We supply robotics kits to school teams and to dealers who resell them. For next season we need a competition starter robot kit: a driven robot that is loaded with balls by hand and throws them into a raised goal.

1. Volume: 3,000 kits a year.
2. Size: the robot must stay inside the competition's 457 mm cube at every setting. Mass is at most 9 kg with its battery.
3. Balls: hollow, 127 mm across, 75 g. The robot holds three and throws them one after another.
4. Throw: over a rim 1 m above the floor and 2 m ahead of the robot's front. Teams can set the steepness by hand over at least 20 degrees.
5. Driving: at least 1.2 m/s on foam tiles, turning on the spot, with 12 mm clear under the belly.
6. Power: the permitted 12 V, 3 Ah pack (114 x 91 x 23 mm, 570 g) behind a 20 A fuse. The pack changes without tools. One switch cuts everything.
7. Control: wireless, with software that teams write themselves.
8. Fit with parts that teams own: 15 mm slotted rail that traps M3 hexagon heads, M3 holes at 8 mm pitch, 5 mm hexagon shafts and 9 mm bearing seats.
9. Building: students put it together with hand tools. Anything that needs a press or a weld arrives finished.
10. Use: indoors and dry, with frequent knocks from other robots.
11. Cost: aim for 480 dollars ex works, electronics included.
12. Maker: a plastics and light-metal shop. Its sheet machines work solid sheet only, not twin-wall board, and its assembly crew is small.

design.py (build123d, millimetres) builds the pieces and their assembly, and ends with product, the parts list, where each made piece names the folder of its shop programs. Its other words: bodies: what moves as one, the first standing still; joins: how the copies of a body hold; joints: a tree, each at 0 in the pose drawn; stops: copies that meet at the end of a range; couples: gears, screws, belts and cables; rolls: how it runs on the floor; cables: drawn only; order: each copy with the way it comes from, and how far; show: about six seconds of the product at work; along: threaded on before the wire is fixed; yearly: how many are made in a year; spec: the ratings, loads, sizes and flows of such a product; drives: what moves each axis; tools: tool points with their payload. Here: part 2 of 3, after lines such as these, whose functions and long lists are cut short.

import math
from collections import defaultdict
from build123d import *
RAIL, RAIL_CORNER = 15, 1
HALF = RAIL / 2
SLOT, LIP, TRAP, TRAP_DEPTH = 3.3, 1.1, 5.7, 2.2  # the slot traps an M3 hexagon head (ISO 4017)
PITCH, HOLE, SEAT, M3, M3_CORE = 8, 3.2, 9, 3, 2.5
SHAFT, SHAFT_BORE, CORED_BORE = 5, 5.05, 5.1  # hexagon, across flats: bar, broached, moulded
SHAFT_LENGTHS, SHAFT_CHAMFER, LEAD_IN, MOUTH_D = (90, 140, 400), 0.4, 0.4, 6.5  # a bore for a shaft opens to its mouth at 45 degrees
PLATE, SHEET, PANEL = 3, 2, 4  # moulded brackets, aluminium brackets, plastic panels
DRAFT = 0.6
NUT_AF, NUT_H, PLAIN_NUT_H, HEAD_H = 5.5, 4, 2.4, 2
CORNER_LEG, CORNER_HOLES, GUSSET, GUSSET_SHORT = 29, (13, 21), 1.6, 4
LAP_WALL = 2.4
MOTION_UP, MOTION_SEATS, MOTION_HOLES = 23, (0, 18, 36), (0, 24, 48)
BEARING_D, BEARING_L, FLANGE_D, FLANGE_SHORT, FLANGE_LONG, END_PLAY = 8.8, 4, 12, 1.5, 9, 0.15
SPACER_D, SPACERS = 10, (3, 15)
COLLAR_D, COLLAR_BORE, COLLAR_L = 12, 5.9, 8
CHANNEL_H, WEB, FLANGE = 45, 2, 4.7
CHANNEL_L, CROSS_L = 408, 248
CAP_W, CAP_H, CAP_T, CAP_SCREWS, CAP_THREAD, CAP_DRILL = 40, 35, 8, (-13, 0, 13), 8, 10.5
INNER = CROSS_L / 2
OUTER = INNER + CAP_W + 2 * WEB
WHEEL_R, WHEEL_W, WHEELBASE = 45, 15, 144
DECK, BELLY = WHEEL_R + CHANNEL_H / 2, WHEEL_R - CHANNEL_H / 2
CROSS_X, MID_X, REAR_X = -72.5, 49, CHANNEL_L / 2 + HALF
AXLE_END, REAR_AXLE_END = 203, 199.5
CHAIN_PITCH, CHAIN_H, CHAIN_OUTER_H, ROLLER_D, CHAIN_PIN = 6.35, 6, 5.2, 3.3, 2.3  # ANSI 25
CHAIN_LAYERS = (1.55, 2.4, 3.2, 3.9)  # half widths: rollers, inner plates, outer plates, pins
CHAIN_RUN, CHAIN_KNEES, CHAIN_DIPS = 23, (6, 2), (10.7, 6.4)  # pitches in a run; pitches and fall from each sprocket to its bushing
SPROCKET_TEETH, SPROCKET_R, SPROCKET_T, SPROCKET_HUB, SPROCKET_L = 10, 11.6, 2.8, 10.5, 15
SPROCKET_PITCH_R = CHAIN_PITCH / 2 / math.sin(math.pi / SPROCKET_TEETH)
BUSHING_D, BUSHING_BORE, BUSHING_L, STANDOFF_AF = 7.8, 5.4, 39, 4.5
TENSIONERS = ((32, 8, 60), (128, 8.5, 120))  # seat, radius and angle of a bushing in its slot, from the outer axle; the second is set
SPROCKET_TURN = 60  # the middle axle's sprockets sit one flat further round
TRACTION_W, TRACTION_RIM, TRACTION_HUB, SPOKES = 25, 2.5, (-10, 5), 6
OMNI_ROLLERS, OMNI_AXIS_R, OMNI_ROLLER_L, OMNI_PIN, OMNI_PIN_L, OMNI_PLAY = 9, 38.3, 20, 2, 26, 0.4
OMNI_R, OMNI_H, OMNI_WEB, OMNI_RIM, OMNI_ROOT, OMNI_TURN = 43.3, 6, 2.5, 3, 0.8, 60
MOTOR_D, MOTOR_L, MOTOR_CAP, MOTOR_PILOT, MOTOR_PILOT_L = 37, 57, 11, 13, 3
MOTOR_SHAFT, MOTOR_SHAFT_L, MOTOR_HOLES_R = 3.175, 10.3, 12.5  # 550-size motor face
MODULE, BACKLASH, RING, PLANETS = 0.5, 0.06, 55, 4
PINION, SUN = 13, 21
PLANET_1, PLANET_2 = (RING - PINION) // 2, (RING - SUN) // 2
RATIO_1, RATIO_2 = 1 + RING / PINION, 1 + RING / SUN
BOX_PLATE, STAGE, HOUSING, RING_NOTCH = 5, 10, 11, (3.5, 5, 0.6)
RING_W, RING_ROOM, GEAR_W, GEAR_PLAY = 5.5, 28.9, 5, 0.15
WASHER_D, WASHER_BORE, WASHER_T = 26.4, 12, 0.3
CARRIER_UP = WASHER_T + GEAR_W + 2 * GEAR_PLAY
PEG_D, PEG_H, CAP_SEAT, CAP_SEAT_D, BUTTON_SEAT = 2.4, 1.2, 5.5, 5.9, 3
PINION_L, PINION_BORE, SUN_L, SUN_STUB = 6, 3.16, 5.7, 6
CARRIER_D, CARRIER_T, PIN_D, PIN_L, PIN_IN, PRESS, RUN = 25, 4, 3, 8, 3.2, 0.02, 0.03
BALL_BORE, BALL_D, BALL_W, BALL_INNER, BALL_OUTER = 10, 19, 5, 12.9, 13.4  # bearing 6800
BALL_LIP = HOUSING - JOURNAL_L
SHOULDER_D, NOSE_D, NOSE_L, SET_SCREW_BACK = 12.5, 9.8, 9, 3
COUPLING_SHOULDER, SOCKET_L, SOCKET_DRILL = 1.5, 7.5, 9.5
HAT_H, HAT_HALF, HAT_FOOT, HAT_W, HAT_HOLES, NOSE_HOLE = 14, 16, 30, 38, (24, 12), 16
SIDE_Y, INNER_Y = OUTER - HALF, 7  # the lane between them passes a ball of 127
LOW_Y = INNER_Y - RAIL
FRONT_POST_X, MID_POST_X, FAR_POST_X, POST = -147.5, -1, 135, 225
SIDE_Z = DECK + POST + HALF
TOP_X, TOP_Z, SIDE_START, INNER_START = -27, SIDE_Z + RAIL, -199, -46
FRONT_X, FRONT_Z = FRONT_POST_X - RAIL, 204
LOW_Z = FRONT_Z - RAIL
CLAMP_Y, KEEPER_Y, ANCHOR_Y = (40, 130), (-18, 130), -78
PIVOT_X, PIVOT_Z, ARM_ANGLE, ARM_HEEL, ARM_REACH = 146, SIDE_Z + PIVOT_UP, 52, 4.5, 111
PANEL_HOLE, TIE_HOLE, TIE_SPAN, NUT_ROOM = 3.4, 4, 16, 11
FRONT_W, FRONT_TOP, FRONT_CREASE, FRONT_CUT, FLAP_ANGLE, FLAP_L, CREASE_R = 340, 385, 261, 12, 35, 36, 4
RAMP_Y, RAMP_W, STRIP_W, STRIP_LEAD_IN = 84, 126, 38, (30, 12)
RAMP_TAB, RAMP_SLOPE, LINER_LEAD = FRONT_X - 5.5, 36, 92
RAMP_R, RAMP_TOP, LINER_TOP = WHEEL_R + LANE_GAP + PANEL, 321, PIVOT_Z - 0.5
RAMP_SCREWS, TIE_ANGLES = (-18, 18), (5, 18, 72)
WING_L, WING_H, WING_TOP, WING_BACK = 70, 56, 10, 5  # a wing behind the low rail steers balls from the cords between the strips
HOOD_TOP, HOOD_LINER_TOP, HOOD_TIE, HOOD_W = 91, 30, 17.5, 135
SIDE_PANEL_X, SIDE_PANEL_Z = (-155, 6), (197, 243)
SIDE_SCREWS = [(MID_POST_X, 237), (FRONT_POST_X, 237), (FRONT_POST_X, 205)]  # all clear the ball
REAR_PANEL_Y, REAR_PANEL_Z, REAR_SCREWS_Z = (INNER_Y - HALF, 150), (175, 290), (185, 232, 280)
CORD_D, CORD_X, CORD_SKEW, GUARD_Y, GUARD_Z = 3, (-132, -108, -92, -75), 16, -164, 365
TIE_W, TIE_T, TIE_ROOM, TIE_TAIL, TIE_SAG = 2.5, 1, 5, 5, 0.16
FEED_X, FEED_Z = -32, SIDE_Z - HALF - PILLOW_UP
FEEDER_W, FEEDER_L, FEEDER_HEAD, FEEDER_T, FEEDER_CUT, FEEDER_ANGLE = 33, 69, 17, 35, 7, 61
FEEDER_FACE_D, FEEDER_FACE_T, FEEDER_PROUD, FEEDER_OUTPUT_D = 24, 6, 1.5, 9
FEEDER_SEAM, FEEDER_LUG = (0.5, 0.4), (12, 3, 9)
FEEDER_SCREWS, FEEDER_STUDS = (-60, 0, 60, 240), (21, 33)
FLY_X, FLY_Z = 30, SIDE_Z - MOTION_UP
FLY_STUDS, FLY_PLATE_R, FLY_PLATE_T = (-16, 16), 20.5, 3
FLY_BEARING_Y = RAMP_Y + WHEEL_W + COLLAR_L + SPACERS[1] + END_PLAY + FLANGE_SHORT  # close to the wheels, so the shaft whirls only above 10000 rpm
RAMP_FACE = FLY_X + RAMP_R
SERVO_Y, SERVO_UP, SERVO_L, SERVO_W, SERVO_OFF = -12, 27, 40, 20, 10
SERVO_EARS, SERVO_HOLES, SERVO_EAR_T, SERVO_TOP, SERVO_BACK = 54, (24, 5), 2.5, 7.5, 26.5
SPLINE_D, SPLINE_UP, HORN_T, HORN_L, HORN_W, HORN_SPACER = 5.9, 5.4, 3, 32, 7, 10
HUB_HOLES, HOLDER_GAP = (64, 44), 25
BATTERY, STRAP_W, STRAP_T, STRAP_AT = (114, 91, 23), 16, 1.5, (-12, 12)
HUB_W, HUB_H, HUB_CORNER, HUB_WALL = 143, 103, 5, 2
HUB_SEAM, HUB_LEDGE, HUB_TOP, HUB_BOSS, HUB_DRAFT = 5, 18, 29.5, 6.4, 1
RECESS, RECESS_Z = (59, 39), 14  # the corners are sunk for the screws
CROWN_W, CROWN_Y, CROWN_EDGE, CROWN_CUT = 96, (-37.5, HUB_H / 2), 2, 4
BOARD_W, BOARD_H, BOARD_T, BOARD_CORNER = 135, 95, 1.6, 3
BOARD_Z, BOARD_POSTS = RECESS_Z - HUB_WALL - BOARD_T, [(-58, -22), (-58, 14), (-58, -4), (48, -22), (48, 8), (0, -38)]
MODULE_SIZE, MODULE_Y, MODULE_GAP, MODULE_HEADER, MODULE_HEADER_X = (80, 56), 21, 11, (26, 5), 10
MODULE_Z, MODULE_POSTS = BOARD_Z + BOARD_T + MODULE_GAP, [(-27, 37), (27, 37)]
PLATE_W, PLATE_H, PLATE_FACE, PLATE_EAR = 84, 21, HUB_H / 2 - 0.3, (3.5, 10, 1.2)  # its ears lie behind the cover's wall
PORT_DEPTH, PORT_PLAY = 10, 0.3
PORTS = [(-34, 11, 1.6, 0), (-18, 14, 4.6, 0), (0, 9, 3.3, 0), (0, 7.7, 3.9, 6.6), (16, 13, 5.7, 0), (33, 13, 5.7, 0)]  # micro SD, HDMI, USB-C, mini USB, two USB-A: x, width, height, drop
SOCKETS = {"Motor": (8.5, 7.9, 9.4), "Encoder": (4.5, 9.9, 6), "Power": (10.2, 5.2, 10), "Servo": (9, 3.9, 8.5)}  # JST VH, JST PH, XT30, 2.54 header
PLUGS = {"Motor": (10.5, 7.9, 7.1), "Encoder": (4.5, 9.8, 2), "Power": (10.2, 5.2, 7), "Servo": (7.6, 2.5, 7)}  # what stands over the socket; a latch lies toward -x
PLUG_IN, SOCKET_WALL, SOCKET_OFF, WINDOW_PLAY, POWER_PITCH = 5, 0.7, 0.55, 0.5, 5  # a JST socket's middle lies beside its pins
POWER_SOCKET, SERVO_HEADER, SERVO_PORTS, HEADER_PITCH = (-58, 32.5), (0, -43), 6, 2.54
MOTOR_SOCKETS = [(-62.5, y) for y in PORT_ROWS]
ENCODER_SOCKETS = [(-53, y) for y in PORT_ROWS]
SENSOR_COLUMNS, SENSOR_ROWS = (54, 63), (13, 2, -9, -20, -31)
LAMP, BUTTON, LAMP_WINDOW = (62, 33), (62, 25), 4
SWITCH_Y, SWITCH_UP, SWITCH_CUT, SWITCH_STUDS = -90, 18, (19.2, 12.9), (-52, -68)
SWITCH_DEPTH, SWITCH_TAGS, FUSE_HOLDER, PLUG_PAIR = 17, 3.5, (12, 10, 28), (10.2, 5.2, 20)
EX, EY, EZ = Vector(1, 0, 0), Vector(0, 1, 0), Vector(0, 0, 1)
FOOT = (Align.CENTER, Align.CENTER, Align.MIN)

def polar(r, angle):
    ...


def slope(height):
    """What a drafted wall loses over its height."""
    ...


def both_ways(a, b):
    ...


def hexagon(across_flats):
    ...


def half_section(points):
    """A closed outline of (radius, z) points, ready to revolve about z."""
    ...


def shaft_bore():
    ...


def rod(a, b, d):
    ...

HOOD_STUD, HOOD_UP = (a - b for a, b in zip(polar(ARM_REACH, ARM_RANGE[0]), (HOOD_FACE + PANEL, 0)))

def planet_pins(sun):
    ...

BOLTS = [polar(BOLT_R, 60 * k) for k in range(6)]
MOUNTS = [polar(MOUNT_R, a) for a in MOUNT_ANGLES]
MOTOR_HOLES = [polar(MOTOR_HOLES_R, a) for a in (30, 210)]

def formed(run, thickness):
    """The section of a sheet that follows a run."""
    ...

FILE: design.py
def ramp_run(layer):
    """The ball's side of the ramp (0), of the liner on it (1) or of the guide strips on that (2): a slope, an arc about the flywheel and an upright end."""
    r, a = RAMP_R - layer * PANEL, math.radians(RAMP_SLOPE)
    foot = Vector(FLY_X, FLY_Z) + Vector(polar(r, -90 - RAMP_SLOPE))
    rest = [(r, 90 + RAMP_SLOPE), (LINER_TOP if layer else RAMP_TOP) - FLY_Z]
    if layer:  # it begins close behind the front rail, where the ball doesn't touch
        start = foot - Vector(polar(LINER_LEAD, -RAMP_SLOPE))
        return (start.X, start.Y), -RAMP_SLOPE, [LINER_LEAD, *rest]
    edge_r, top = CREASE_R + PANEL, FRONT_Z - HALF
    fall = (top - edge_r * (1 - math.cos(a)) - foot.Y) / math.sin(a)
    tab = foot.X - fall * math.cos(a) - edge_r * math.sin(a) - RAMP_TAB
    return (RAMP_TAB, top), 0, [tab, (edge_r, -RAMP_SLOPE), fall, *rest]


def tie_places():
    """Planes on the ramp's face where ties hold the layers together; x runs up the ramp and z toward the ball."""
    inward = [Vector(-math.sin(a), 0, math.cos(a)) for a in map(math.radians, TIE_ANGLES)]
    return [Plane(Vector(FLY_X, 0, FLY_Z) - n * RAMP_R, EY.cross(n), n) for n in inward]


STRIP_Y = [way * (RAMP_W - STRIP_W) / 2 for way in (-1, 1)]


def ramp_holes(layer):
    """Each hole of a layer: its middle, its axis and its diameter; y = 0 is the layer's middle."""
    depth = (layer - 0.5) * PANEL
    holes = [(p.from_local_coords((way * TIE_SPAN / 2, y, depth)), p.z_dir, TIE_HOLE) for p in tie_places() for y in ([0] if layer == 2 else STRIP_Y) for way in (-1, 1)]
    if layer < 2:
        holes += [(Vector(RAMP_FACE - depth, y, TOP_Z), EX, NUT_ROOM if layer else PANEL_HOLE) for y in RAMP_SCREWS]
    if layer == 0:
        holes += [(Vector(FRONT_X, y + way * PITCH - RAMP_Y, FRONT_Z - HALF + depth), EZ, PANEL_HOLE) for y in CLAMP_Y for way in (-1, 1)]
    return holes


WING_RUN = ((0, 0), 0, [(CREASE_R, 90), WING_H - CREASE_R])
WING_LOW = WING_H - (WING_L - WING_TOP) * math.tan(math.radians(RAMP_SLOPE))  # its upper edge lies level, below the low rail's top
WING_CUT = [(-WING_BACK - WING_L, WING_LOW), (-WING_BACK - WING_TOP, WING_H), (-WING_BACK - WING_L, WING_H)]


def make_wing():
    """From the foot of the ramp's arc, x runs out from the near edge, y down the slope and z up from the face."""
    with BuildPart() as wing:
        extrude(formed(WING_RUN, PANEL).moved(Pos(0, -WING_BACK, 0)), WING_L, dir=-EY)
        with BuildSketch(Plane.YZ):
            Polygon(*WING_CUT, align=None)
        extrude(amount=CREASE_R + PANEL, mode=Mode.SUBTRACT)
    return wing.part


def make_ramp(layer):
    run, half = ramp_run(layer), (STRIP_W if layer == 2 else RAMP_W) / 2
    with BuildPart() as panel:
        extrude(formed(run, PANEL), half, both=True)
        add([rod(p - axis * PANEL, p + axis * PANEL, d) for p, axis, d in ramp_holes(layer)], mode=Mode.SUBTRACT)
        if layer == 0:
            up = Vector(*polar(1, 90 - RAMP_SLOPE)).rotate(Axis.X, 90)
            add(Plane(Vector(FLY_X, -half, FLY_Z) - up * RAMP_R, -EY, up) * make_wing())
        if layer == 2:  # tapered ends lead the ball between the strips
            down = Vector(*polar(1, -RAMP_SLOPE)).rotate(Axis.X, 90)
            with BuildSketch(Plane((run[0][0], 0, run[0][1]), down, down.cross(EY))):
                for way in (-1, 1):
                    Polygon((0, way * (half - STRIP_LEAD_IN[1])), (STRIP_LEAD_IN[0], way * half), (0, way * half), align=None)
            extrude(amount=2 * PANEL, both=True, mode=Mode.SUBTRACT)
    return panel.part


def make_flat_panel(across, up, holes, others=()):
    """holes: for screws; others: (place, diameter)."""
    with BuildPart() as panel:
        with BuildSketch():
            with Locations((sum(across) / 2, sum(up) / 2)):
                Rectangle(across[1] - across[0], up[1] - up[0])
            for spot, d in [*[(spot, PANEL_HOLE) for spot in holes], *others]:
                with Locations(spot):
                    Circle(d / 2, mode=Mode.SUBTRACT)
        extrude(amount=PANEL)
    return panel.part


HOOD_Y = (INNER_Y + SIDE_Y) / 2
HOOD_SCREWS = [way * (HOOD_Y - INNER_Y - HALF - y) for way in (-1, 1) for y in CORNER_HOLES]


def hood_ties(middles):
    return [((y, HOOD_TIE + way * TIE_SPAN / 2), TIE_HOLE) for y in middles for way in (-1, 1)]


def make_hood():
    """The hood, its liner and its strips lie across along x; y runs up from the level of the pivot."""
    return make_flat_panel((-HOOD_W / 2, HOOD_W / 2), (RAMP_TOP - PIVOT_Z, HOOD_TOP), [(y, HOOD_UP) for y in HOOD_SCREWS], hood_ties([y + RAMP_Y - HOOD_Y for y in STRIP_Y]))


def make_hood_liner():
    """It carries on flush from the ramp's liner, and is notched for the ramp's nuts."""
    return make_flat_panel((-RAMP_W / 2, RAMP_W / 2), (0, HOOD_LINER_TOP), [], hood_ties(STRIP_Y) + [((y, TOP_Z - PIVOT_Z), NUT_ROOM) for y in RAMP_SCREWS])


def make_hood_strip():
    return make_flat_panel((-STRIP_W / 2, STRIP_W / 2), (0, HOOD_LINER_TOP), [], hood_ties([0]))


def make_side_panel():
    return make_flat_panel(SIDE_PANEL_X, SIDE_PANEL_Z, SIDE_SCREWS)


def make_rear_panel():
    return make_flat_panel(REAR_PANEL_Y, REAR_PANEL_Z, [(INNER_Y, z) for z in REAR_SCREWS_Z])


# ================================================================ Controller; z runs out from its back
SERVO_PINS = [(k - (SERVO_PORTS - 1) / 2) * 4 * HEADER_PITCH for k in range(SERVO_PORTS)]
HEADER_SIZE = (2 * SERVO_PINS[-1] + SOCKETS["Servo"][0], *SOCKETS["Servo"][1:])
LATCH_OFF = (SOCKETS["Motor"][0] - PLUGS["Motor"][0]) / 2
WINDOWS = [(POWER_SOCKET, PLUGS["Power"]), (SERVO_HEADER, HEADER_SIZE), *[((x + LATCH_OFF, y), PLUGS["Motor"]) for x, y in MOTOR_SOCKETS],
           *[(p, SOCKETS["Encoder"]) for p in ENCODER_SOCKETS],
           *[((x, SENSOR_ROWS[2]), (SOCKETS["Encoder"][0], SENSOR_ROWS[0] - SENSOR_ROWS[-1] + SOCKETS["Encoder"][1])) for x in SENSOR_COLUMNS]]


def make_controller_base():
    with BuildPart() as base:
        with BuildSketch(Plane.XY.offset(HUB_SEAM)):
            RectangleRounded(HUB_W, HUB_H, HUB_CORNER)
        extrude(amount=-HUB_SEAM, taper=2)
        with BuildSketch(Plane.XY.offset(HUB_SEAM)):  # a lip locates the cover
            RectangleRounded(HUB_W - 2 * HUB_WALL - 0.2, HUB_H - 2 * HUB_WALL - 0.2, HUB_CORNER - HUB_WALL)
        extrude(amount=1.5, taper=2)
        with Locations((0, HUB_H / 2, HUB_SEAM)):  # it is open at the port plate
            Box(PLATE_W + 2 * PLATE_EAR[0], 4 * HUB_WALL, HUB_WALL, align=FOOT, mode=Mode.SUBTRACT)
        with BuildSketch(Plane.XY.offset(HUB_WALL)):
            RectangleRounded(BOARD_W + 1, BOARD_H + 1, BOARD_CORNER - 0.5)
        extrude(amount=HUB_SEAM, taper=-1, mode=Mode.SUBTRACT)
        with Locations(*[(x, y, HUB_WALL) for x, y in both_ways(*HUB_HOLES)]):
            Cone(HUB_BOSS / 2, HUB_BOSS / 2 - 0.15, BOARD_Z - HUB_WALL, align=FOOT)
        with Locations(*both_ways(*HUB_HOLES)):
            Cone(PANEL_HOLE / 2, PANEL_HOLE / 2 + 0.1, BOARD_Z, align=FOOT, mode=Mode.SUBTRACT)
        with Locations(*[(x, y, HUB_WALL) for x, y in BOARD_POSTS]):
            Cone(1.4, 1.2, BOARD_Z - HUB_WALL, align=FOOT)  # posts under the sockets
    return base.part


def make_cover_skin(wall=0):
    """The cover's outside as a solid, or the room that lies one wall inside it."""
    with BuildPart(mode=Mode.PRIVATE) as skin:
        with BuildSketch(Plane((0, sum(CROWN_Y) / 2, HUB_SEAM))) as crown:
            Rectangle(CROWN_W - 2 * wall, CROWN_Y[1] - CROWN_Y[0] - 2 * wall)
            chamfer(crown.vertices(), CROWN_CUT - 0.6 * wall)
        extrude(amount=HUB_TOP - HUB_SEAM - wall, taper=HUB_DRAFT)
        chamfer(skin.edges().group_by(Axis.Z)[-1], CROWN_EDGE - 0.6 * wall)
        with BuildSketch(Plane.XY.offset(HUB_SEAM)):
            RectangleRounded(HUB_W - 2 * wall, HUB_H - 2 * wall, HUB_CORNER - wall)
        extrude(amount=HUB_LEDGE - HUB_SEAM - wall, taper=HUB_DRAFT)
        with BuildSketch(Plane.XY.offset(RECESS_Z - wall)), Locations(*both_ways(RECESS[0] + RAIL, RECESS[1] + RAIL)):
            RectangleRounded(2 * (RAIL + wall), 2 * (RAIL + wall), HUB_WALL + wall)
        extrude(amount=HUB_LEDGE - RECESS_Z, taper=-HUB_DRAFT, mode=Mode.SUBTRACT)
    return skin.part


def make_controller_cover():
    """Its sunk corners press the board onto the base's bosses."""
    with BuildPart() as cover:
        add(make_cover_skin())
        add(make_cover_skin(HUB_WALL), mode=Mode.SUBTRACT)
        with Locations(*both_ways(*HUB_HOLES)):
            Hole(PANEL_HOLE / 2)
        for (x, y), (w, h, *_) in WINDOWS:
            with Locations((x, y, HUB_LEDGE - HUB_WALL)):
                Box(w + 2 * WINDOW_PLAY, h + 2 * WINDOW_PLAY, HUB_WALL, align=FOOT, mode=Mode.SUBTRACT)
        with Locations(LAMP, BUTTON):
            Hole(LAMP_WINDOW / 2)
        with BuildSketch(Plane((0, HUB_H / 2, HUB_SEAM + PLATE_H + 0.2))):  # the notch for the port plate
            Rectangle(PLATE_W + 0.3, 4 * HUB_WALL)
        extrude(amount=-PLATE_H - 0.2, taper=-DRAFT, mode=Mode.SUBTRACT)
    return cover.part


def make_port_plate():
    """It slips over the module's ports, which end flush with its face at z = 0; y runs up from the base's rim."""
    wide, high, thick = PLATE_EAR
    with BuildPart() as plate:
        with BuildSketch():
            RectangleRounded(PLATE_W, PLATE_H, 1, align=(Align.CENTER, Align.MIN))
            for x, w, h, drop in PORTS:
                with Locations((x, MODULE_Z - HUB_SEAM - drop - h / 2)):
                    Rectangle(w + 2 * PORT_PLAY, h + 2 * PORT_PLAY, mode=Mode.SUBTRACT)
        extrude(amount=HUB_WALL)
        with Locations(*[(way * PLATE_W / 2, 1 + high / 2, HUB_WALL) for way in (-1, 1)]):
            Box(wide, high, thick, align=FOOT)
    return plate.part


def make_controller_board():
    with BuildPart() as board:
        with BuildSketch():
            RectangleRounded(BOARD_W, BOARD_H, BOARD_CORNER)
            with Locations(*both_ways(*HUB_HOLES), *MODULE_POSTS):
                Circle(HOLE / 2, mode=Mode.SUBTRACT)
            with Locations(POWER_SOCKET), GridLocations(POWER_PITCH, 0, 2, 1):  # the heavy sockets' pins
                Circle(0.9, mode=Mode.SUBTRACT)
            with Locations(*[(x - SOCKET_OFF, y) for x, y in MOTOR_SOCKETS]), GridLocations(0, 3.96, 1, 2):
                Circle(0.85, mode=Mode.SUBTRACT)
        extrude(amount=BOARD_T)
    return board.part


# ================================================================ Bought parts
def make_screw(length, head="hex"):
    with BuildPart() as screw:
        revolve(half_section([(0, -length), (M3 / 2 - 0.35, -length), (M3 / 2, 0.35 - length), (M3 / 2, 0), (0, 0)]))
        if head == "hex":
            extrude(hexagon(NUT_AF), HEAD_H)
        else:
            top, key, outline = {"cap": (3, 2.5, [(2.75, 0), (2.75, 2.7), (2.5, 3)]), "button": (1.65, 2, [(2.85, 0), (2.85, 0.3), (1.4, 1.65)]),
                                 "sunk": (0, 2, [(1.5, -1.86), (3.36, 0)]), "none": (0, 1.5, [(1, -1), (1, 0)])}[head]
            revolve(half_section([(0, outline[0][1]), *outline, (0, top)]))
            extrude(Pos(0, 0, top) * hexagon(key), -1.2, mode=Mode.SUBTRACT)
    return screw.part


def make_nut(nylon_ring):
    with BuildPart() as nut:
        extrude(hexagon(NUT_AF), PLAIN_NUT_H)
        if nylon_ring:
            with Locations((0, 0, PLAIN_NUT_H)):
                Cone(2.6, 2.2, NUT_H - PLAIN_NUT_H, align=FOOT)
        Hole(M3 / 2)
    return nut.part


def make_pin(d, length):
    with BuildPart() as pin:
        Cylinder(d / 2, length, align=FOOT)
        chamfer(pin.edges().filter_by(GeomType.CIRCLE), d / 10)
    return pin.part


def make_sleeve(outside, bore, length):
    with BuildPart() as sleeve:
        Cylinder(outside / 2, length, align=FOOT)
        Hole(bore / 2)
    return sleeve.part


def standoff_threads(length):
    depth = min(CAP_THREAD, length / 2)
    return [(0, 0, 0, depth), (0, 0, length, length - depth)]


def make_standoff(length):
    with BuildPart() as standoff:
        extrude(hexagon(STANDOFF_AF), length)
        add([rod((0, 0, a), (0, 0, b), M3) for _, _, a, b in standoff_threads(length)], mode=Mode.SUBTRACT)
    return standoff.part


def make_chain():
    """A loop round sprockets at x = 0 and x = WHEELBASE. Its lower run is straight; both bushings press the upper one down, 4 clear of it."""
    r, tooth, half = SPROCKET_PITCH_R, 360 / SPROCKET_TEETH, SPROCKET_TEETH // 2
    outer = [Vector(polar(r, 270 - tooth * k)) for k in range(half + 1)]
    middle = [Vector(WHEELBASE, 0) + Vector(polar(r, 90 + 3 * tooth - SPROCKET_TURN - tooth * k)) for k in range(half + 2)]
    falls = [Vector(way * math.sqrt((count * CHAIN_PITCH) ** 2 - dip**2), -dip) for way, count, dip in zip((1, -1), CHAIN_KNEES, CHAIN_DIPS)]
    knees = [outer[-1] + falls[0], middle[0] + falls[1]]
    run = lambda a, b, count: [a + (b - a) * (k / count) for k in range(count)]
    pins = [*outer[:-1], *run(outer[-1], knees[0], CHAIN_KNEES[0]), *run(*knees, CHAIN_RUN - sum(CHAIN_KNEES) - 1), *run(knees[1], middle[0], CHAIN_KNEES[1]),
            *middle[:-1], *run(middle[-1], outer[0], CHAIN_RUN)]
    links = [Location((p + q) / 2, (0, 0, math.degrees(math.atan2(q.Y - p.Y, q.X - p.X)))) for p, q in zip(pins, pins[1:] + pins[:1])]
    rollers, inner, outer, heads = CHAIN_LAYERS
    with BuildPart() as chain:
        with Locations(*pins):
            Cylinder(ROLLER_D / 2, 2 * rollers)
        for plates, height, low, high in ((links[::2], CHAIN_H, rollers, inner), (links[1::2], CHAIN_OUTER_H, inner, outer)):
            with BuildSketch(Plane.XY.offset(low), Plane.XY.offset(-high)):
                with Locations(*plates):
                    SlotCenterToCenter(CHAIN_PITCH, height)
            extrude(amount=high - low)
        with Locations(*pins):
            Cylinder(CHAIN_PIN / 2, 2 * heads)
    return chain.part


def plug_room(kind):
    """The cavity that takes a plug, with one corner bevelled; its mouth is z = 0."""
    w, h = (size - 2 * SOCKET_WALL for size in SOCKETS[kind][:2])
    with BuildPart(mode=Mode.PRIVATE) as room:
        with BuildSketch():
            Polygon((-w / 2, -h / 2), (w / 2, -h / 2), (w / 2, h / 2 - 1), (w / 2 - 1, h / 2), (-w / 2, h / 2), align=None)
        extrude(amount=-PLUG_IN)
    return room.part


def make_plug(kind):
    with BuildPart() as plug:
        with Locations((LATCH_OFF * (kind == "Motor"), 0)):
            Box(*PLUGS[kind], align=FOOT)
        add(plug_room(kind))
    return plug.part


def make_socket(kind):
    with BuildPart() as socket:
        Box(*SOCKETS[kind], align=FOOT)
        add(Pos(0, 0, SOCKETS[kind][2]) * plug_room(kind), mode=Mode.SUBTRACT)
    return socket.part


def make_servo_header():
    with BuildPart() as header:
        Box(*HEADER_SIZE, align=FOOT)
        add([Pos(x, 0, HEADER_SIZE[2]) * plug_room("Servo") for x in SERVO_PINS], mode=Mode.SUBTRACT)
    return header.part


def make_processor_module():
    with BuildPart() as module:
        with Locations((0, MODULE_Y, MODULE_Z)):
            Box(*MODULE_SIZE, BOARD_T, align=FOOT)
            with Locations((-14, -8, BOARD_T)):
                Box(30, 26, 2.2, align=FOOT)
            with Locations((22, -12, BOARD_T)):
                Box(14, 14, 1.5, align=FOOT)
        with Locations((MODULE_HEADER_X, MODULE_Y, BOARD_Z + BOARD_T)):
            Box(*MODULE_HEADER, MODULE_GAP, align=FOOT)
        with Locations(*MODULE_POSTS):
            Hole(HOLE / 2)
        for x, w, h, drop in PORTS:
            with Locations((x, PLATE_FACE, MODULE_Z - drop - h / 2)):
                Box(w, PORT_DEPTH, h, align=(Align.CENTER, Align.MAX, Align.CENTER))
                Box(w - 0.6, PORT_DEPTH - 2, h - 0.6, align=(Align.CENTER, Align.MAX, Align.CENTER), mode=Mode.SUBTRACT)
            if drop:  # it hangs under its neighbour
                with Locations((x, PLATE_FACE - PORT_DEPTH + 1, MODULE_Z - drop / 2)):
                    Box(w, 2, drop)
    return module.part


def make_motor():
    with BuildPart() as motor:
        Cylinder(MOTOR_D / 2, MOTOR_L, align=(Align.CENTER, Align.CENTER, Align.MAX))
        fillet(motor.edges().group_by(Axis.Z)[-1], 1.5)
        Cylinder(MOTOR_PILOT / 2, MOTOR_PILOT_L, align=FOOT)
        Hole(MOTOR_SHAFT / 2 + 0.02)
        with Locations(*MOTOR_HOLES):
            Hole(M3 / 2, 6)
    return motor.part


def make_motor_shaft():
    with BuildPart() as shaft:
        add(rod((0, 0, -MOTOR_L + 1), (0, 0, MOTOR_SHAFT_L), MOTOR_SHAFT))
        chamfer(shaft.edges().filter_by(GeomType.CIRCLE), 0.3)
    return shaft.part


CAP_SOCKETS = {kind: Location(Plane((MOTOR_D / 2 + 2, y, -MOTOR_L - MOTOR_CAP / 2), EZ, EX)) for kind, y in (("Motor", -5.5), ("Encoder", 5.5))}


def make_encoder_cap():
    with BuildPart() as cap:
        with Locations((0, 0, -MOTOR_L - MOTOR_CAP)):
            Cylinder(MOTOR_D / 2, MOTOR_CAP, align=FOOT)
            chamfer(cap.edges().group_by(Axis.Z)[0], 1)
        with Locations((MOTOR_D / 2 - 3, 0, -MOTOR_L - MOTOR_CAP / 2)):
            Box(10, 22, MOTOR_CAP - 2)
        add([place * plug_room(kind) for kind, place in CAP_SOCKETS.items()], mode=Mode.SUBTRACT)
    return cap.part


FEEDER_SOCKETS = {kind: Location(Plane((FEEDER_L, -6, z), EZ, EX)) for kind, z in (("Motor", 23), ("Encoder", 14))}


def make_feeder_case():
    """Right-angle gearmotor: its output is z, and its body lies along x."""
    w, t = FEEDER_W / 2, FEEDER_T - 2 * FEEDER_PROUD
    with BuildPart() as case:
        with BuildSketch(Plane.XY.offset(FEEDER_PROUD)) as outline:
            Polygon((-FEEDER_HEAD, -w), (FEEDER_L, -w), (FEEDER_L, w), (-FEEDER_HEAD, w), align=None)
            chamfer(outline.vertices().group_by(Axis.X)[0], FEEDER_CUT)
        extrude(amount=t)
        chamfer([e for e in case.edges().filter_by(Plane.XY) if e.center().X < FEEDER_L - 1], 4)
        with BuildSketch(Plane.XY.offset(FEEDER_T / 2)):  # the seam between its shells
            add(outline.sketch_local)
            offset(outline.sketch_local, -FEEDER_SEAM[1], kind=Kind.INTERSECTION, mode=Mode.SUBTRACT)
        extrude(amount=FEEDER_SEAM[0] / 2, both=True, mode=Mode.SUBTRACT)
        with Locations((FEEDER_L - FEEDER_LUG[0], -w, FEEDER_T / 2)):  # a lug for the shells' screw
            Box(FEEDER_LUG[0], 2 * FEEDER_LUG[1], FEEDER_LUG[2])
        Hole(FEEDER_OUTPUT_D / 2 + 0.05)
        with Locations((0, 0, 0), (0, 0, FEEDER_T)):
            Cylinder(FEEDER_FACE_D / 2, 2 * FEEDER_FACE_T, mode=Mode.SUBTRACT)
        add([place * plug_room(kind) for kind, place in FEEDER_SOCKETS.items()], mode=Mode.SUBTRACT)
    return case.part


FEEDER_HOLES = [polar(PITCH, 60 * k) for k in range(6)]


def make_feeder_face():
    with BuildPart() as face:
        with BuildSketch():
            Circle(FEEDER_FACE_D / 2)
            Circle(FEEDER_OUTPUT_D / 2 + 0.05, mode=Mode.SUBTRACT)
            with Locations(*FEEDER_HOLES):
                Circle(M3 / 2, mode=Mode.SUBTRACT)
            with PolarLocations(FEEDER_FACE_D / 2 + 0.5, 6):
                Circle(2, mode=Mode.SUBTRACT)
        extrude(amount=FEEDER_FACE_T)
    return face.part


def make_feeder_output():
    with BuildPart() as output:
        Cylinder(FEEDER_OUTPUT_D / 2, FEEDER_T, align=FOOT)
        add(shaft_bore(), mode=Mode.SUBTRACT)
    return output.part


def make_servo():
    """Standard servo: the tops of its ears are z = 0, and its output stands at x = SERVO_OFF."""
    with BuildPart() as servo:
        with BuildSketch(Plane.XY.offset(-SERVO_EAR_T - SERVO_BACK)):
            RectangleRounded(SERVO_L, SERVO_W, 1.5)
        extrude(amount=SERVO_BACK + SERVO_EAR_T + SERVO_TOP)
        with BuildSketch():
            RectangleRounded(SERVO_EARS, SERVO_W - 2, 1)
            with Locations(*both_ways(*SERVO_HOLES)):
                Circle(PANEL_HOLE / 2, mode=Mode.SUBTRACT)
        extrude(amount=-SERVO_EAR_T)
        with Locations((SERVO_OFF, 0, SERVO_TOP)):
            Cylinder(6.5, 1.6, align=FOOT)
            Cylinder(SPLINE_D / 2 + 0.05, 8, mode=Mode.SUBTRACT)
    return servo.part


def make_servo_output():
    with BuildPart() as output:
        add(rod((0, 0, -4), (0, 0, SPLINE_UP), SPLINE_D))
        with Locations((0, 0, SPLINE_UP)):
            Hole(M3 / 2, 6)
    return output.part


def make_servo_horn():
    """Its 25-tooth socket is drawn plain; the arm lies along x, on z = 0."""
    with BuildPart() as horn:
        with BuildSketch():
            SlotOverall(HORN_L, HORN_W)
            Circle(HORN_W / 2 + 1)
        extrude(amount=HORN_T)
        add(rod((0, 0, -3.3), (0, 0, 0), HORN_W + 2))
        add(rod((0, 0, -3.3), (0, 0, 0), SPLINE_D), mode=Mode.SUBTRACT)
        Hole(HOLE / 2)
        with Locations((-PITCH, 0), (PITCH, 0)):
            Hole(M3 / 2)
    return horn.part


def make_battery():
    with BuildPart() as battery:
        Box(*BATTERY, align=FOOT)
        fillet(battery.edges().filter_by(Axis.X), 9)
    return battery.part


def make_band(across, up, width, thickness, head=False, tail=0):
    """A strap or cable tie, closed round a rectangle about z; a tie's head sits on its -y side."""
    with BuildPart() as band:
        with BuildSketch():
            RectangleRounded(across + 2 * thickness, up + 2 * thickness, thickness + 0.1)
            if head:
                with Locations((across / 2 - 3, -up / 2 - 1.6)):
                    Rectangle(4.4, 3.2)
                    Rectangle(thickness, 1.6 + tail, align=(Align.CENTER, Align.MAX))
            RectangleRounded(across, up, 0.1, mode=Mode.SUBTRACT)
        extrude(amount=width / 2, both=True)
    return band.part


def make_cord():
    """Rubber tube, tied round the near side rail (its middle is the origin) and round the low rail."""
    span, r = RAIL + CORD_D, RAIL_CORNER + CORD_D / 2
    low = Vector(CORD_SKEW, LOW_Y + SIDE_Y, LOW_Z - SIDE_Z)
    with BuildPart(mode=Mode.PRIVATE) as turn:
        with BuildLine(Plane.YZ):
            FilletPolyline(*[(a * span / 2, b * span / 2) for a, b in ((1, 1), (-1, 1), (-1, -1), (1, -1))], radius=r, close=True)
        with BuildSketch(Plane((0, 0, span / 2), z_dir=EY)):
            Circle(CORD_D / 2)
        sweep()
    corner = Vector(0, span / 2 - 0.5, 0.5 - span / 2)
    with BuildPart() as cord:
        add([turn.part, Pos(low) * turn.part, rod(corner, low - corner, CORD_D - 0.2)])
    return cord.part


GUARD_ENDS = (Vector(SIDE_START, GUARD_Y, GUARD_Z), Vector(TOP_X + HALF, ANCHOR_Y - MOTION_SEATS[-1], TOP_Z + MOTION_UP + PITCH))


def make_guard_cord():
    """Rubber tube from the front panel to the anchor bracket, knotted behind both."""
    a, b = GUARD_ENDS
    knots = [a - EX * (PANEL + 2.6), b + EX * (PLATE + 2.6)]
    with BuildPart() as cord:
        with BuildLine():
            FilletPolyline(knots[0], a + EX * 3, b - EX * 3, knots[1], radius=8)
        with BuildSketch(Plane(knots[0], z_dir=EX)):
            Circle(CORD_D / 2)
        sweep()
        with Locations(*knots):
            Sphere(CORD_D)
    return cord.part

def make_switch():
    """Rocker switch for a 19.2 x 12.9 cut-out; the panel's face is z = 0."""
    w, h = (size - 0.2 for size in SWITCH_CUT)
    with BuildPart() as switch:
        Box(w + 2, h + 2, 2, align=FOOT)
        with Locations((0, 0, -11)):
            Box(w, h, 11, align=FOOT)
        with Locations(*[(way * SWITCH_TAGS, 0, -SWITCH_DEPTH) for way in (-1, 1)]):
            Box(0.8, 4.8, 6, align=FOOT)
        with BuildSketch(Plane.XZ):
            Polygon((-8, 2), (8, 2), (8, 5), (0, 3), (-8, 2.6), align=None)
            for way in (-1, 1):  # catches behind the panel
                Polygon((way * w / 2, -SHEET), (way * w / 2, -SHEET - 4), (way * (w / 2 + 0.5), -SHEET), align=None)
        extrude(amount=5, both=True)
    return switch.part


def make_lead_block(size):
    """A fuse holder or a mated plug pair that hangs in a lead, which runs along z."""
    with BuildPart() as block:
        Box(*size)
        chamfer(block.edges().filter_by(Axis.Z), 1.2)
    return block.part


# ================================================================ Putting it together
places, bodies, order, joins, joints, couples, stops = defaultdict(list), defaultdict(list, frame=[]), [], [], [], [], []
drives, tyres, motor_leads = [], [], {}


def at(origin, z=EZ, x=None):
    return Location(Plane(origin=origin, x_dir=x, z_dir=z))


def copy_of(piece, place, body="frame"):
    places[piece].append(place)
    bodies[body].append(name := f"{piece}-{len(places[piece])}")
    return name


def put(steps, copies, way, travel, then=None):
    """The way out from their place is so far along way, and then a second move if there is one."""
    copies, way = [copies] if isinstance(copies, str) else copies, Vector(way).normalized()
    steps.append({"put": copies, **({"path": [list(way * travel), list(then)]} if then else {"from": list(way), "travel": travel})})
    return copies


def fit(steps, piece, place, way, travel=20, body="frame", then=None):
    return put(steps, copy_of(piece, place, body), way, travel, then)[0]


def tie_on(piece, place, *held, steps=order, body="frame"):
    steps.append({"put": [tie := copy_of(piece, place, body)], "in_place": "tied"})
    joins.extend([tie, other, "tie"] for other in held)


def put_group(steps, name, own, way, travel, then=None):
    steps.append({"group": name, "steps": own})
    put(steps, "@" + name, way, travel, then)


def hinge(name, on, point, axis, **more):
    joints.append({"name": name, "type": "hinge", "on": on, "moves": name, "at": list(Vector(point)), "axis": list(axis), **more})


def screws(steps, piece, seats, out, body="frame", travel=40):
    """Screws whose heads bear at the seats, on a face that looks the way out."""
    return put(steps, [copy_of(piece, at(seat, out), body) for seat in seats], out, travel)


def nuts(steps, seats, out, body="frame", travel=14):
    return screws(steps, "Lock nut", seats, out, body, travel)


class Member:
    """A rail or channel. It is built aside, with the heads of its screws slid into the slots from one end."""

    def __init__(self, piece, place, along, length, body="frame"):
        self.copy, self.along, self.body, self.studs = copy_of(piece, place, body), along, body, []
        self.steps = [{"put": [self.copy]}]
        put(self.steps, self.studs, along, length + 5)

    def screw(self, point, out, length=8):
        return copy_of(f"Hex screw {length}", at(Vector(point) - out * LIP, -out, self.along), self.body)

    def stud(self, point, out, length=8):
        self.studs.append(self.screw(point, out, length))

    def lay(self, way, travel=30, steps=order, then=None):
        put_group(steps, self.copy.lower(), self.steps, way, travel, then)


def rail(length, start, along, body="frame"):
    return Member(f"Rail {length}", at(start, along, EX if abs(along.dot(EY)) > 0.5 else EY), along, length, body)


def bolt_on(piece, place, out, holes, thickness=PLATE, length=8, steps=order, then=None):
    """A flat piece laid on the screws of one or two members; holes: (member, point on its face)."""
    for member, point in holes:
        member.stud(point, out, length)
    name = fit(steps, piece, place, out, 10, then=then)
    nuts(steps, [Vector(point) + out * thickness for _, point in holes], out)
    return name


def angle_bracket(corner, out, first, a, second, b):
    """Its corner hole and its leg along a lie on the first member, its leg along b on the second."""
    corner = Vector(corner) + out * HALF
    holes = [(first, corner + a * (k * PITCH)) for k in (0, 2, 4)] + [(second, corner + b * (k * PITCH)) for k in (2, 4)]
    bolt_on("Angle bracket", at(corner, out, a if out.cross(a).dot(b) > 0 else b), out, holes)


def corner_bracket(corner, along, up, under, beside, lap=False, started=False):
    """It is bolted to the member beside it first, aside. Gives the seats of the nuts on the member under it.

    started: those screws and nuts are started in the bracket, and their heads then slide into the slot.
    """
    corner, body = Vector(corner), beside.body
    floor, heights = (LAP_WALL, (HALF,)) if lap else (PLATE, CORNER_HOLES)
    for z in heights:
        beside.stud(corner + up * z, along)
    fit(beside.steps, "Lap bracket" if lap else "Corner bracket", at(corner, up, along), along, 10, body)
    nuts(beside.steps, [corner + up * z + along * (PLATE - slope(z - floor - 2)) for z in heights], along, body)
    if started:
        put(beside.steps, [under.screw(corner + along * x, up) for x in CORNER_HOLES], -up, 10)
        nuts(beside.steps, [corner + along * x + up * floor for x in CORNER_HOLES], up)
    elif under:
        for x in CORNER_HOLES:
            under.stud(corner + along * x, up)
    return [corner + along * x + up * floor for x in CORNER_HOLES]


def collar(steps, point, out, body, travel=30):
    place = at(point, out, EX)
    fit(steps, "Collar", place, out, travel, body)
    up = Plane(place).y_dir
    screws(steps, "Set screw", [Vector(point) + out * (COLLAR_L / 2) + up * (SHAFT / 2 + 3)], up, body, 8)


def overmoulded(hub, tread, place, body):
    """A hub with its tread moulded on. Gives both, and their steps."""
    pair = [copy_of(hub, place, body), copy_of(tread, place, body)]
    joins.append([pair[1], pair[0], "overmould"])
    own = [{"put": pair[:1]}]
    put(own, pair[1], Plane(place).z_dir, 30)
    return pair, own


def tyred(steps, hub, tread, place, way, travel, body):
    pair, own = overmoulded(hub, tread, place, body)
    put_group(steps, pair[0].lower() + " with tread", own, way, travel)
    return pair


def plug_in(steps, kind, mouth, socket):
    """Gives where the lead leaves its plug, and which way."""
    way = Plane(mouth).z_dir
    joins.append([fit(steps, f"{kind} plug", mouth, way, PLUG_IN + 2), socket, "press"])  # held by its latch or its contacts' grip, and pulled by hand
    return mouth.position + way * PLUGS[kind][2], way


def ball_bearing(steps, seat, way, housing, body):
    """A 6800 bearing that is pressed into its housing by the outer ring. Gives the inner one."""
    outer, inner = put(steps, [copy_of("Bearing outer ring", seat), copy_of("Bearing inner ring", seat, body)], way, 15)
    joins.append([outer, housing, "press"])
    return inner


def carrier_with_pins(piece, place, sun, body):
    """Gives the carrier and its steps."""
    disc = copy_of(piece, place * Rot(0, 0, -90), body)
    own = [{"put": [disc]}]
    pins = put(own, [copy_of("Planet pin", place * Pos(x, y, PIN_IN - PIN_L), body) for x, y in planet_pins(sun)], -Plane(place).z_dir, 10)
    joins.extend([pin, disc, "press"] for pin in pins)
    return disc, own


def gearmotor(name, place, cap_turn, output, geared):
    """Motor, plate, stages and output stage; gears and sockets are packed with grease. Gives the steps, the motor and its shaft."""
    frame = Plane(place)
    axis, steps = frame.z_dir, []
    spot = lambda x, y, z: frame.from_local_coords((x, y, z))
    rotor, cap = f"{name} rotor", place * Rot(0, 0, cap_turn)
    hinge(rotor, "frame", frame.origin, -EY)
    unit = [copy_of("Motor", place), copy_of("Encoder cap", cap), copy_of("Motor shaft", place, rotor)]
    steps.append({"put": unit})
    sun = fit(steps, "Pinion", place * Pos(0, 0, MOTOR_SHAFT_L - PINION_L), axis, body=rotor)
    joins.append([sun, unit[2], "press"])  # the motor's maker presses it on, with the shaft's rear end on an anvil
    fit(steps, "Motor plate", place, axis)
    screws(steps, "Button screw 8", [spot(x, y, BUTTON_SEAT) for x, y in MOTOR_HOLES], axis, travel=12)
    z = BOX_PLATE
    if geared:
        hinge(f"{name} carrier", "frame", frame.origin, -EY)
        for teeth, planet, driver, carrier in ((PINION, PLANET_1, rotor, f"{name} carrier"), (SUN, PLANET_2, f"{name} carrier", output)):
            ring = fit(steps, "Ring gear", place * Pos(0, 0, z), axis)
            floor, under = (z, "frame") if teeth == PINION else (z - STAGE + CARRIER_UP + CARRIER_T, driver)
            fit(steps, "Thrust washer", place * Pos(0, 0, floor), axis, 15, under)
            wheels = []
            for k, (x, y) in enumerate(planet_pins(teeth)):
                body = f"{name} planet {teeth}.{k + 1}"
                wheels.append(copy_of(f"Planet {planet}", place * Pos(x, y, z + WASHER_T + GEAR_PLAY) * Rot(0, 0, 360 / PLANETS * k * (1 - RING / planet)), body))
                hinge(body, carrier, spot(x, y, z), -EY)
                couples.append({"follows": body, "drive": carrier, "ratio": -RING / planet, "between": [wheels[-1], ring], "planet": True})
            put(steps, wheels, axis, 15)
            couples.append({"follows": driver, "drive": carrier, "ratio": 1 + RING / teeth, "between": [sun, wheels[0]], "planet": True})
            disc, own = carrier_with_pins("Carrier" if teeth == PINION else "Output carrier", place * Pos(0, 0, z + CARRIER_UP), teeth, carrier)
            if teeth == PINION:  # the first carrier floats, centred by its planets
                sun = fit(own, "Sun gear", place * Pos(0, 0, z + CARRIER_UP + CARRIER_T), axis, 10, carrier)
                joins.append([sun, disc, "press"])
                put_group(steps, carrier + " with pins", own, axis, 20)
            z += STAGE
    else:
        disc = copy_of("Flywheel coupling", place * Pos(0, 0, z + BALL_LIP - COUPLING_SHOULDER), output)
        own = [{"put": [disc]}]
        couples.append({"follows": rotor, "drive": output, "ratio": 1, "between": [sun, disc]})

    # The output stage is pressed together aside: the bearings down to the housing's lip, then the journal through them, with the inner rings on a sleeve
    housing = copy_of("Output housing", place * Pos(0, 0, z))
    stage = [{"put": [housing]}]
    joins.extend([ball_bearing(stage, place * Pos(0, 0, z + BALL_LIP + k * BALL_W), axis, housing, output), disc, "press"] for k in (0, 1))
    put_group(stage, name + " output", own, -axis, 25)
    put_group(steps, name + " output stage", stage, axis, 20)
    screws(steps, "Cap screw 30" if geared else "Cap screw 10", [spot(x, y, z + CAP_SEAT) for x, y in BOLTS], axis)
    motor_leads[name] = {kind: plug_in(steps, kind, cap * mouth, unit[1]) for kind, mouth in CAP_SOCKETS.items()}
    return steps, unit[0], unit[2]


def omni_wheel(steps, name, place, body):
    """Gives the rollers."""
    axis, own, rollers = Plane(place).z_dir, [], []
    halves = [copy_of("Omni half", place * Rot(turn, 0, 0), body) for turn in (180, 0)]
    own.append({"put": halves[:1]})
    for k in range(OMNI_ROLLERS):
        seat = place * Rot(0, 0, 360 / OMNI_ROLLERS * k) * Pos(OMNI_AXIS_R, 0, 0) * Rot(90, 0, 0)
        roller, pin_way = f"{name} roller {k + 1}", Plane(seat).z_dir
        hinge(roller, body, seat.position, pin_way)
        pair, moulded = overmoulded("Roller core", "Omni roller", seat, roller)
        rollers.append(pair[1])
        fit(moulded, "Roller pin", seat * Pos(0, 0, -OMNI_PIN_L / 2), pin_way, 30, body)
        put_group(own, roller, moulded, axis, 15)
    put(own, halves[1], axis, 15)
    joins.append([*halves, "weld"])  # ultrasonic, along the tongues
    put_group(steps, name + " omni wheel", own, axis, 30)
    return rollers


def drive_rail(side, name):
    """Two channels with the gearmotor, axles, chains and wheels. Gives its steps and both channels."""
    out, steps = EY * side, []
    spot = lambda x, s, z=0: Vector(x, side * s, WHEEL_R + z)
    axles = {-WHEELBASE: f"{name} front axle", 0: f"{name} middle axle", WHEELBASE: f"{name} drive"}
    on_axle = lambda x, s, way=1: at(spot(x, s), out * way, EX)
    inner = Member("Channel 408", at(spot(0, INNER), EZ, EX * side), EX, CHANNEL_L)
    outer = Member("Channel 408", at(spot(0, OUTER), EZ, EX * -side), EX, CHANNEL_L)
    steps += [{"group": inner.copy.lower(), "steps": inner.steps}, {"put": ["@" + inner.copy.lower()]}]
    ends = [way * (CHANNEL_L - CAP_T) / 2 for way in (-1, 1)]
    tensioners = [(way * (WHEELBASE - seat - polar(r, a)[0]), polar(r, a)[1]) for way in (-1, 1) for seat, r, a in TENSIONERS]
    web_screws = [(x, z) for x in ends for z in CAP_SCREWS] + tensioners
    put(steps, [copy_of("End cap", at(spot(x, (INNER + OUTER) / 2), EX, EY)) for x in ends], out, 45)
    put(steps, [copy_of("Standoff 40", at(spot(x, INNER + WEB, z), out)) for x, z in tensioners], out, 45)
    screws(steps, "Hex screw 8", [spot(x, INNER, z) for x, z in web_screws], -out, travel=12)
    for x, body in axles.items():
        hinge(body, "frame", spot(x, OUTER), -EY)
        if x <= 0:
            fit(steps, "Short bearing", on_axle(x, INNER - END_PLAY, -1), -out, 10, body)

    # The gearmotor carries the rear axle; a spacer on its nose keeps the inner bearing in the web
    face = INNER - HAT_H
    own, motor, shaft = gearmotor(name, at(spot(WHEELBASE, face - BOX_PLATE - 2 * STAGE - HOUSING), out, EZ), 0, axles[WHEELBASE], True)
    fit(own, "Drive bracket", on_axle(WHEELBASE, INNER, -1), out)
    screws(own, "Button screw 8", [spot(WHEELBASE + y, face + SHEET, x) for x, y in MOUNTS], out, travel=20)
    fit(own, "Shaft 90", on_axle(WHEELBASE, REAR_AXLE_END, -1), out, 30, axles[WHEELBASE])
    screws(own, "Set screw", [spot(WHEELBASE, face + NOSE_L - SET_SCREW_BACK, SHAFT / 2 + 3)], EZ, axles[WHEELBASE], 20)
    fit(own, "Spacer 3", on_axle(WHEELBASE, face + NOSE_L), out, 85, axles[WHEELBASE])
    fit(own, "Short bearing", on_axle(WHEELBASE, INNER - END_PLAY, -1), out, 85, axles[WHEELBASE])
    put_group(steps, name + " gearmotor", own, -out, 80)
    screws(steps, "Hex screw 8", [spot(WHEELBASE + x, INNER - SHEET, z) for x, z in both_ways(*HAT_HOLES)], -out, travel=7)
    nuts(steps, [spot(WHEELBASE + x, INNER + WEB, z) for x, z in both_ways(*HAT_HOLES)], out)
    drives.append({"joint": axles[WHEELBASE], "by": [motor, shaft], "rated": 0.45, "peak": 1.6, "speed": round(6000 * 6 / RATIO_1 / RATIO_2)})  # gears 80 % efficient

    # Axles and chains
    first, sprockets = INNER + BEARING_L, {}
    lanes = [first + SPACERS[0] + SPROCKET_L * k for k in (0.5, 1.5)]
    for x, body in axles.items():
        if x <= 0:
            fit(steps, "Shaft 90", on_axle(x, AXLE_END, -1), out, 30, body)
        fit(steps, "Spacer 3", on_axle(x, first), out, 80, body)
        for lane, s in enumerate(lanes):
            if x == (WHEELBASE, -WHEELBASE)[lane]:
                fit(steps, "Spacer 15", on_axle(x, s - SPROCKET_L / 2), out, 80, body)
            else:
                sprockets[x, lane] = fit(steps, "Sprocket", on_axle(x, s) * Rot(0, 0, 0 if x else side * SPROCKET_TURN * (1 - 2 * lane)), out, 80, body)
        fit(steps, "Spacer 3", on_axle(x, lanes[1] + SPROCKET_L / 2), out, 50, body)
        if x <= 0:
            collar(steps, spot(x, INNER - FLANGE_SHORT - END_PLAY), -out, body, 15)
    put(steps, [copy_of("Tension bushing", at(spot(x, INNER + WEB + 0.5, z), out)) for x, z in tensioners], out, 45)
    for lane, x, way in ((1, 0, 1), (0, -WHEELBASE, -1)):
        steps.append({"put": [chain := copy_of("Chain", at(spot(way * WHEELBASE, lanes[lane]), EY * way, EX * -way))], "in_place": "wound"})  # closed by a joining link
        couples.append({"follows": axles[x], "drive": axles[x + WHEELBASE], "between": [sprockets[x, lane], sprockets[x + WHEELBASE, lane]], "belt": chain})
    outer.lay(out, 55, steps)
    screws(steps, "Hex screw 8", [spot(x, OUTER, z) for x, z in web_screws], out, travel=12)

    # Wheels
    seat = OUTER + END_PLAY
    for x, body in axles.items():
        flange = FLANGE_SHORT if x > 0 else FLANGE_LONG
        fit(steps, "Short bearing" if x > 0 else "Long bearing", on_axle(x, seat), out, 45, body)
        if x > 0:
            for k in (0, 1):  # they keep the rim clear of the screw heads on the web
                fit(steps, "Spacer 3", on_axle(x, seat + flange + k * SPACERS[0]), out, 35, body)
            middle, hub_end = seat + flange + 2 * SPACERS[0] - TRACTION_HUB[0], TRACTION_HUB[1]
            treads = tyred(steps, "Traction hub", "Traction tread", on_axle(x, middle), out, 35, body)[1:]
        else:
            middle, hub_end = seat + flange + WHEEL_W / 2, WHEEL_W / 2
            if x == 0:
                treads = tyred(steps, "Grip hub", "Grip tread", on_axle(x, middle), out, 30, body)[1:]
            else:
                treads = omni_wheel(steps, name, on_axle(x, middle) * Rot(0, 0, side * OMNI_TURN), body)
        collar(steps, spot(x, middle + hub_end), out, body, 15)
        tyres.append([body, *treads])
    return steps, inner, outer


# ---- Chassis
NEAR, FAR = -1, 1
cross = Member("Channel 248", at((CROSS_X - HALF, 0, WHEEL_R), EZ, -EY), EY, CROSS_L)
order += [{"group": "cross channel", "steps": cross.steps}, {"put": ["@cross channel"]}]
inner_channel, outer_channel = {}, {}
for side, name in ((NEAR, "left"), (FAR, "right")):
    steps, inner_channel[side], outer_channel[side] = drive_rail(side, name)
    put_group(order, name + " drive rail", steps, EY * side, 130)
rear_rails = {}
for z, out in ((DECK - HALF, EZ), (BELLY + HALF, -EZ)):
    rear = rear_rails[out.Z] = rail(420, (REAR_X, -210, z), EY)
    rear.lay(EX)
    for side in (NEAR, FAR):
        angle_bracket((CROSS_X, side * (INNER + HALF), z), out, inner_channel[side], EX, cross, EY * -side)
        angle_bracket((REAR_X, side * (INNER + HALF), z), out, rear, EY * -side, inner_channel[side], -EX)
        angle_bracket((REAR_X, side * SIDE_Y, z), out, rear, EY * side, outer_channel[side], -EX)
mid_rail = rail(340, (MID_X, -170, DECK + HALF), EY)
seats = [p for side in (NEAR, FAR) for p in corner_bracket((MID_X - HALF, side * (INNER + HALF), DECK), -EX, EZ, inner_channel[side], mid_rail, lap=True)]
mid_rail.lay(EZ)
nuts(order, seats, EZ)
foot = Vector(MID_X, 0, DECK + RAIL)
switch_bracket = bolt_on("Switch bracket", at(foot, EZ, EX), EZ, [(mid_rail, foot + EY * y) for y in SWITCH_STUDS], SHEET)
switch_face = foot + Vector(HALF + SHEET, SWITCH_Y, SWITCH_UP)
joins.append([fit(order, "Main switch", at(switch_face, EX, EY), EX, 25), switch_bracket, "snap"])

# ---- Uprights
posts, side_rails = {}, {NEAR: rail(225, (SIDE_START, -SIDE_Y, SIDE_Z), EX), FAR: rail(420, (SIDE_START, SIDE_Y, SIDE_Z), EX)}
for x, side in ((FRONT_POST_X, NEAR), (MID_POST_X, NEAR), (FRONT_POST_X, FAR), (MID_POST_X, FAR), (FAR_POST_X, FAR)):
    post = posts[x, side] = rail(POST, (x, side * SIDE_Y, DECK), EZ)
    seats = [p for way in (EX, -EX) for p in corner_bracket(Vector(x, side * SIDE_Y, DECK) + way * HALF, way, EZ, outer_channel[side], post)]
    post.lay(EZ)
    nuts(order, seats, EZ, travel=40)
far_top_seats = corner_bracket((FAR_POST_X + HALF, SIDE_Y, SIDE_Z - HALF), EX, -EZ, side_rails[FAR], posts[FAR_POST_X, FAR])

# ---- Front rail and ramp
front_rail = rail(420, (FRONT_X, -210, FRONT_Z), EY)
seats = [p for side in (NEAR, FAR) for p in corner_bracket((FRONT_X + HALF, side * SIDE_Y, FRONT_Z + HALF), EZ, -EX, posts[FRONT_POST_X, side], front_rail, lap=True)]
ramp = fit(front_rail.steps, "Ramp", Pos(0, RAMP_Y, 0), -EZ, 15)
for y in CLAMP_Y:
    face = Vector(FRONT_X, y, FRONT_Z - HALF)
    bolt_on("Straight bracket", at(face - EZ * PANEL, -EZ, EY), -EZ, [(front_rail, face + EY * (way * PITCH)) for way in (-1, 1)], PANEL + PLATE, 12, front_rail.steps)
front_rail.lay(-EX, 12, then=Vector(0, -120, 250))
nuts(order, seats, -EX)
inside_wing, past_screws = (-1, -3, 4), Vector(-65, 0, 135)
liner = fit(order, "Ramp liner", Pos(0, RAMP_Y, 0), inside_wing, 6, then=past_screws)
for y in STRIP_Y:
    strip = fit(order, "Guide strip", Pos(0, RAMP_Y + y, 0), inside_wing, 6, then=past_screws)
    for spot in tie_places():
        tie_on("Panel tie 3", at(spot.from_local_coords((0, 0, (PANEL + TIE_SAG) / 2)) + EY * (RAMP_Y + y), -EY, spot.x_dir), strip, ramp)
bolt_on("Side panel", at((0, SIDE_Y - HALF, 0), -EY, EX), -EY, [(posts[x, FAR], (x, SIDE_Y - HALF, z)) for x, z in SIDE_SCREWS],
        PANEL, 10, then=EZ * 120)
for y in KEEPER_Y:
    face = Vector(FRONT_X, y, FRONT_Z + HALF)
    bolt_on("Straight bracket", at(face, EZ, EY), EZ, [(front_rail, face + EY * (way * PITCH)) for way in (-1, 1)])

# ---- Low rail and rear upright
low_rail, rear_post = rail(420, (SIDE_START, LOW_Y, LOW_Z), EX), rail(POST, (REAR_X, INNER_Y, DECK), EZ)
inner_rail = rail(265, (INNER_START, INNER_Y, SIDE_Z), EX)
seats = corner_bracket((FRONT_X, LOW_Y - HALF, LOW_Z + HALF), -EY, -EZ, front_rail, low_rail, lap=True)
corner_bracket((REAR_X, LOW_Y + HALF, LOW_Z + HALF), EZ, -EY, rear_post, low_rail, lap=True, started=True)
low_rail.lay(-EZ)
nuts(order, seats, -EZ)
inner_seats = corner_bracket((REAR_X - HALF, INNER_Y, SIDE_Z - HALF), -EX, -EZ, inner_rail, rear_post)
rear_post.lay(EZ, POST)
for out in (EX, -EX):
    angle_bracket((REAR_X, INNER_Y, DECK - HALF), out, rear_rails[1], -EY, rear_post, EZ)

# ---- Flywheel: it is threaded up aside, outward from its motor, and bolted to the inner rail before that is laid
plate_y = INNER_Y - HALF - FLY_PLATE_T
on_fly = lambda y, way=1: at((FLY_X, y, FLY_Z), EY * way, EX)
hinge("flywheel", "frame", (FLY_X, RAMP_Y, FLY_Z), -EY)
own, motor, shaft = gearmotor("flywheel", on_fly(plate_y - BOX_PLATE - HOUSING), 90, "flywheel", False)
drives.append({"joint": "flywheel", "by": [motor, shaft], "rated": 0.03, "peak": 0.105, "speed": 6000 * 6})
fit(own, "Flywheel bracket", on_fly(plate_y + FLY_PLATE_T, -1), EY)
screws(own, "Button screw 8", [Vector(FLY_X + x, plate_y + FLY_PLATE_T, FLY_Z + z) for x, z in MOUNTS], EY, travel=15)
fit(own, "Shaft 140", on_fly(plate_y + NOSE_L - SOCKET_L), EY, 15, "flywheel")
screws(own, "Set screw", [Vector(FLY_X, plate_y + NOSE_L - SET_SCREW_BACK, FLY_Z - SHAFT / 2 - 3)], -EZ, "flywheel", 10)
collar(own, Vector(FLY_X, RAMP_Y - WHEEL_W - COLLAR_L, FLY_Z), EY, "flywheel", 80)
for way in (-1, 1):
    tyred(own, "Grip hub", "Grip tread", on_fly(RAMP_Y + way * WHEEL_W / 2), EY, 70, "flywheel")
collar(own, Vector(FLY_X, RAMP_Y + WHEEL_W, FLY_Z), EY, "flywheel", 40)
fit(own, "Spacer 15", on_fly(RAMP_Y + WHEEL_W + COLLAR_L), EY, 30, "flywheel")
block = [{"put": [housing := copy_of("Bearing block", at((FLY_X, SIDE_Y, SIDE_Z - HALF), -EZ, EX))]}]
ring = ball_bearing(block, on_fly(FLY_BEARING_Y), -EY, housing, "flywheel")
joins.append([fit(block, "Bearing insert", on_fly(FLY_BEARING_Y, -1), -EY, 10, "flywheel"), ring, "press"])
put_group(own, "outer bearing", block, EY, 20)
collar(own, Vector(FLY_X, FLY_BEARING_Y + BALL_W, FLY_Z), EY, "flywheel", 15)
put_group(inner_rail.steps, "flywheel with motor", own, -EY, 8, EZ * -80)
for x in FLY_STUDS:
    inner_rail.stud((FLY_X + x, plate_y + FLY_PLATE_T, SIDE_Z), -EY)
nuts(inner_rail.steps, [Vector(FLY_X + x, plate_y, SIDE_Z) for x in FLY_STUDS], -EY)

# ---- Feeder: it is threaded onto its shaft from both ends, and bolted to the inner rail too
plate_y = INNER_Y - HALF - SHEET
hinge("feeder", "frame", (FEED_X, RAMP_Y, FEED_Z), -EY)
on_feed = lambda y, way=1: at((FEED_X, y, FEED_Z), EY * way, EX)
feeder = on_feed(plate_y, -1) * Rot(0, 0, -FEEDER_ANGLE)
unit = [copy_of("Feeder motor", feeder), copy_of("Feeder output", on_feed(plate_y, -1), "feeder"),
        *[copy_of("Feeder face", feeder * Pos(0, 0, z)) for z in (0, FEEDER_T - FEEDER_FACE_T)]]
drives.append({"joint": "feeder", "by": unit[:2], "rated": 1.0, "peak": 3.2, "speed": 125 * 6})
motor = [{"put": unit}]
motor_leads["feeder"] = {kind: plug_in(motor, kind, feeder * mouth, unit[0]) for kind, mouth in FEEDER_SOCKETS.items()}
fit(motor, "Feeder bracket", on_feed(plate_y + SHEET, -1), EY)
screws(motor, "Button screw 6", [Plane(feeder).from_local_coords((*polar(PITCH, a), -SHEET)) for a in FEEDER_SCREWS], EY, travel=12)
own = [{"put": [copy_of("Shaft 400", on_feed(-SHAFT_LENGTHS[2] / 2), "feeder")]}]
put_group(own, "feeder motor", motor, -EY, 210)
collar(own, Vector(FEED_X, RAMP_Y - 2.5 * WHEEL_W - COLLAR_L, FEED_Z), EY, "feeder", 170)
for k in range(-2, 3):
    flap = abs(k) == 2
    tyred(own, "Feed hub", "Flap tread" if flap else "Feed tread", on_feed(RAMP_Y + k * WHEEL_W) * Rot(0, 0, 60 * flap), EY, 160, "feeder")
collar(own, Vector(FEED_X, RAMP_Y + 2.5 * WHEEL_W, FEED_Z), EY, "feeder", 85)
for side in (NEAR, FAR):
    seat = SIDE_Y - HALF - END_PLAY
    collar(own, Vector(FEED_X, side * (seat - FLANGE_SHORT - COLLAR_L), FEED_Z), EY * side, "feeder", 65)
    fit(own, "Short bearing", on_feed(side * seat, -side), EY * side, 55, "feeder")
    fit(own, "Pillow block", at((FEED_X, side * SIDE_Y, SIDE_Z - HALF), -EZ, EX), EY * side, 55)
put_group(inner_rail.steps, "feeder with motor", own, -EY, 8, EX * -90)
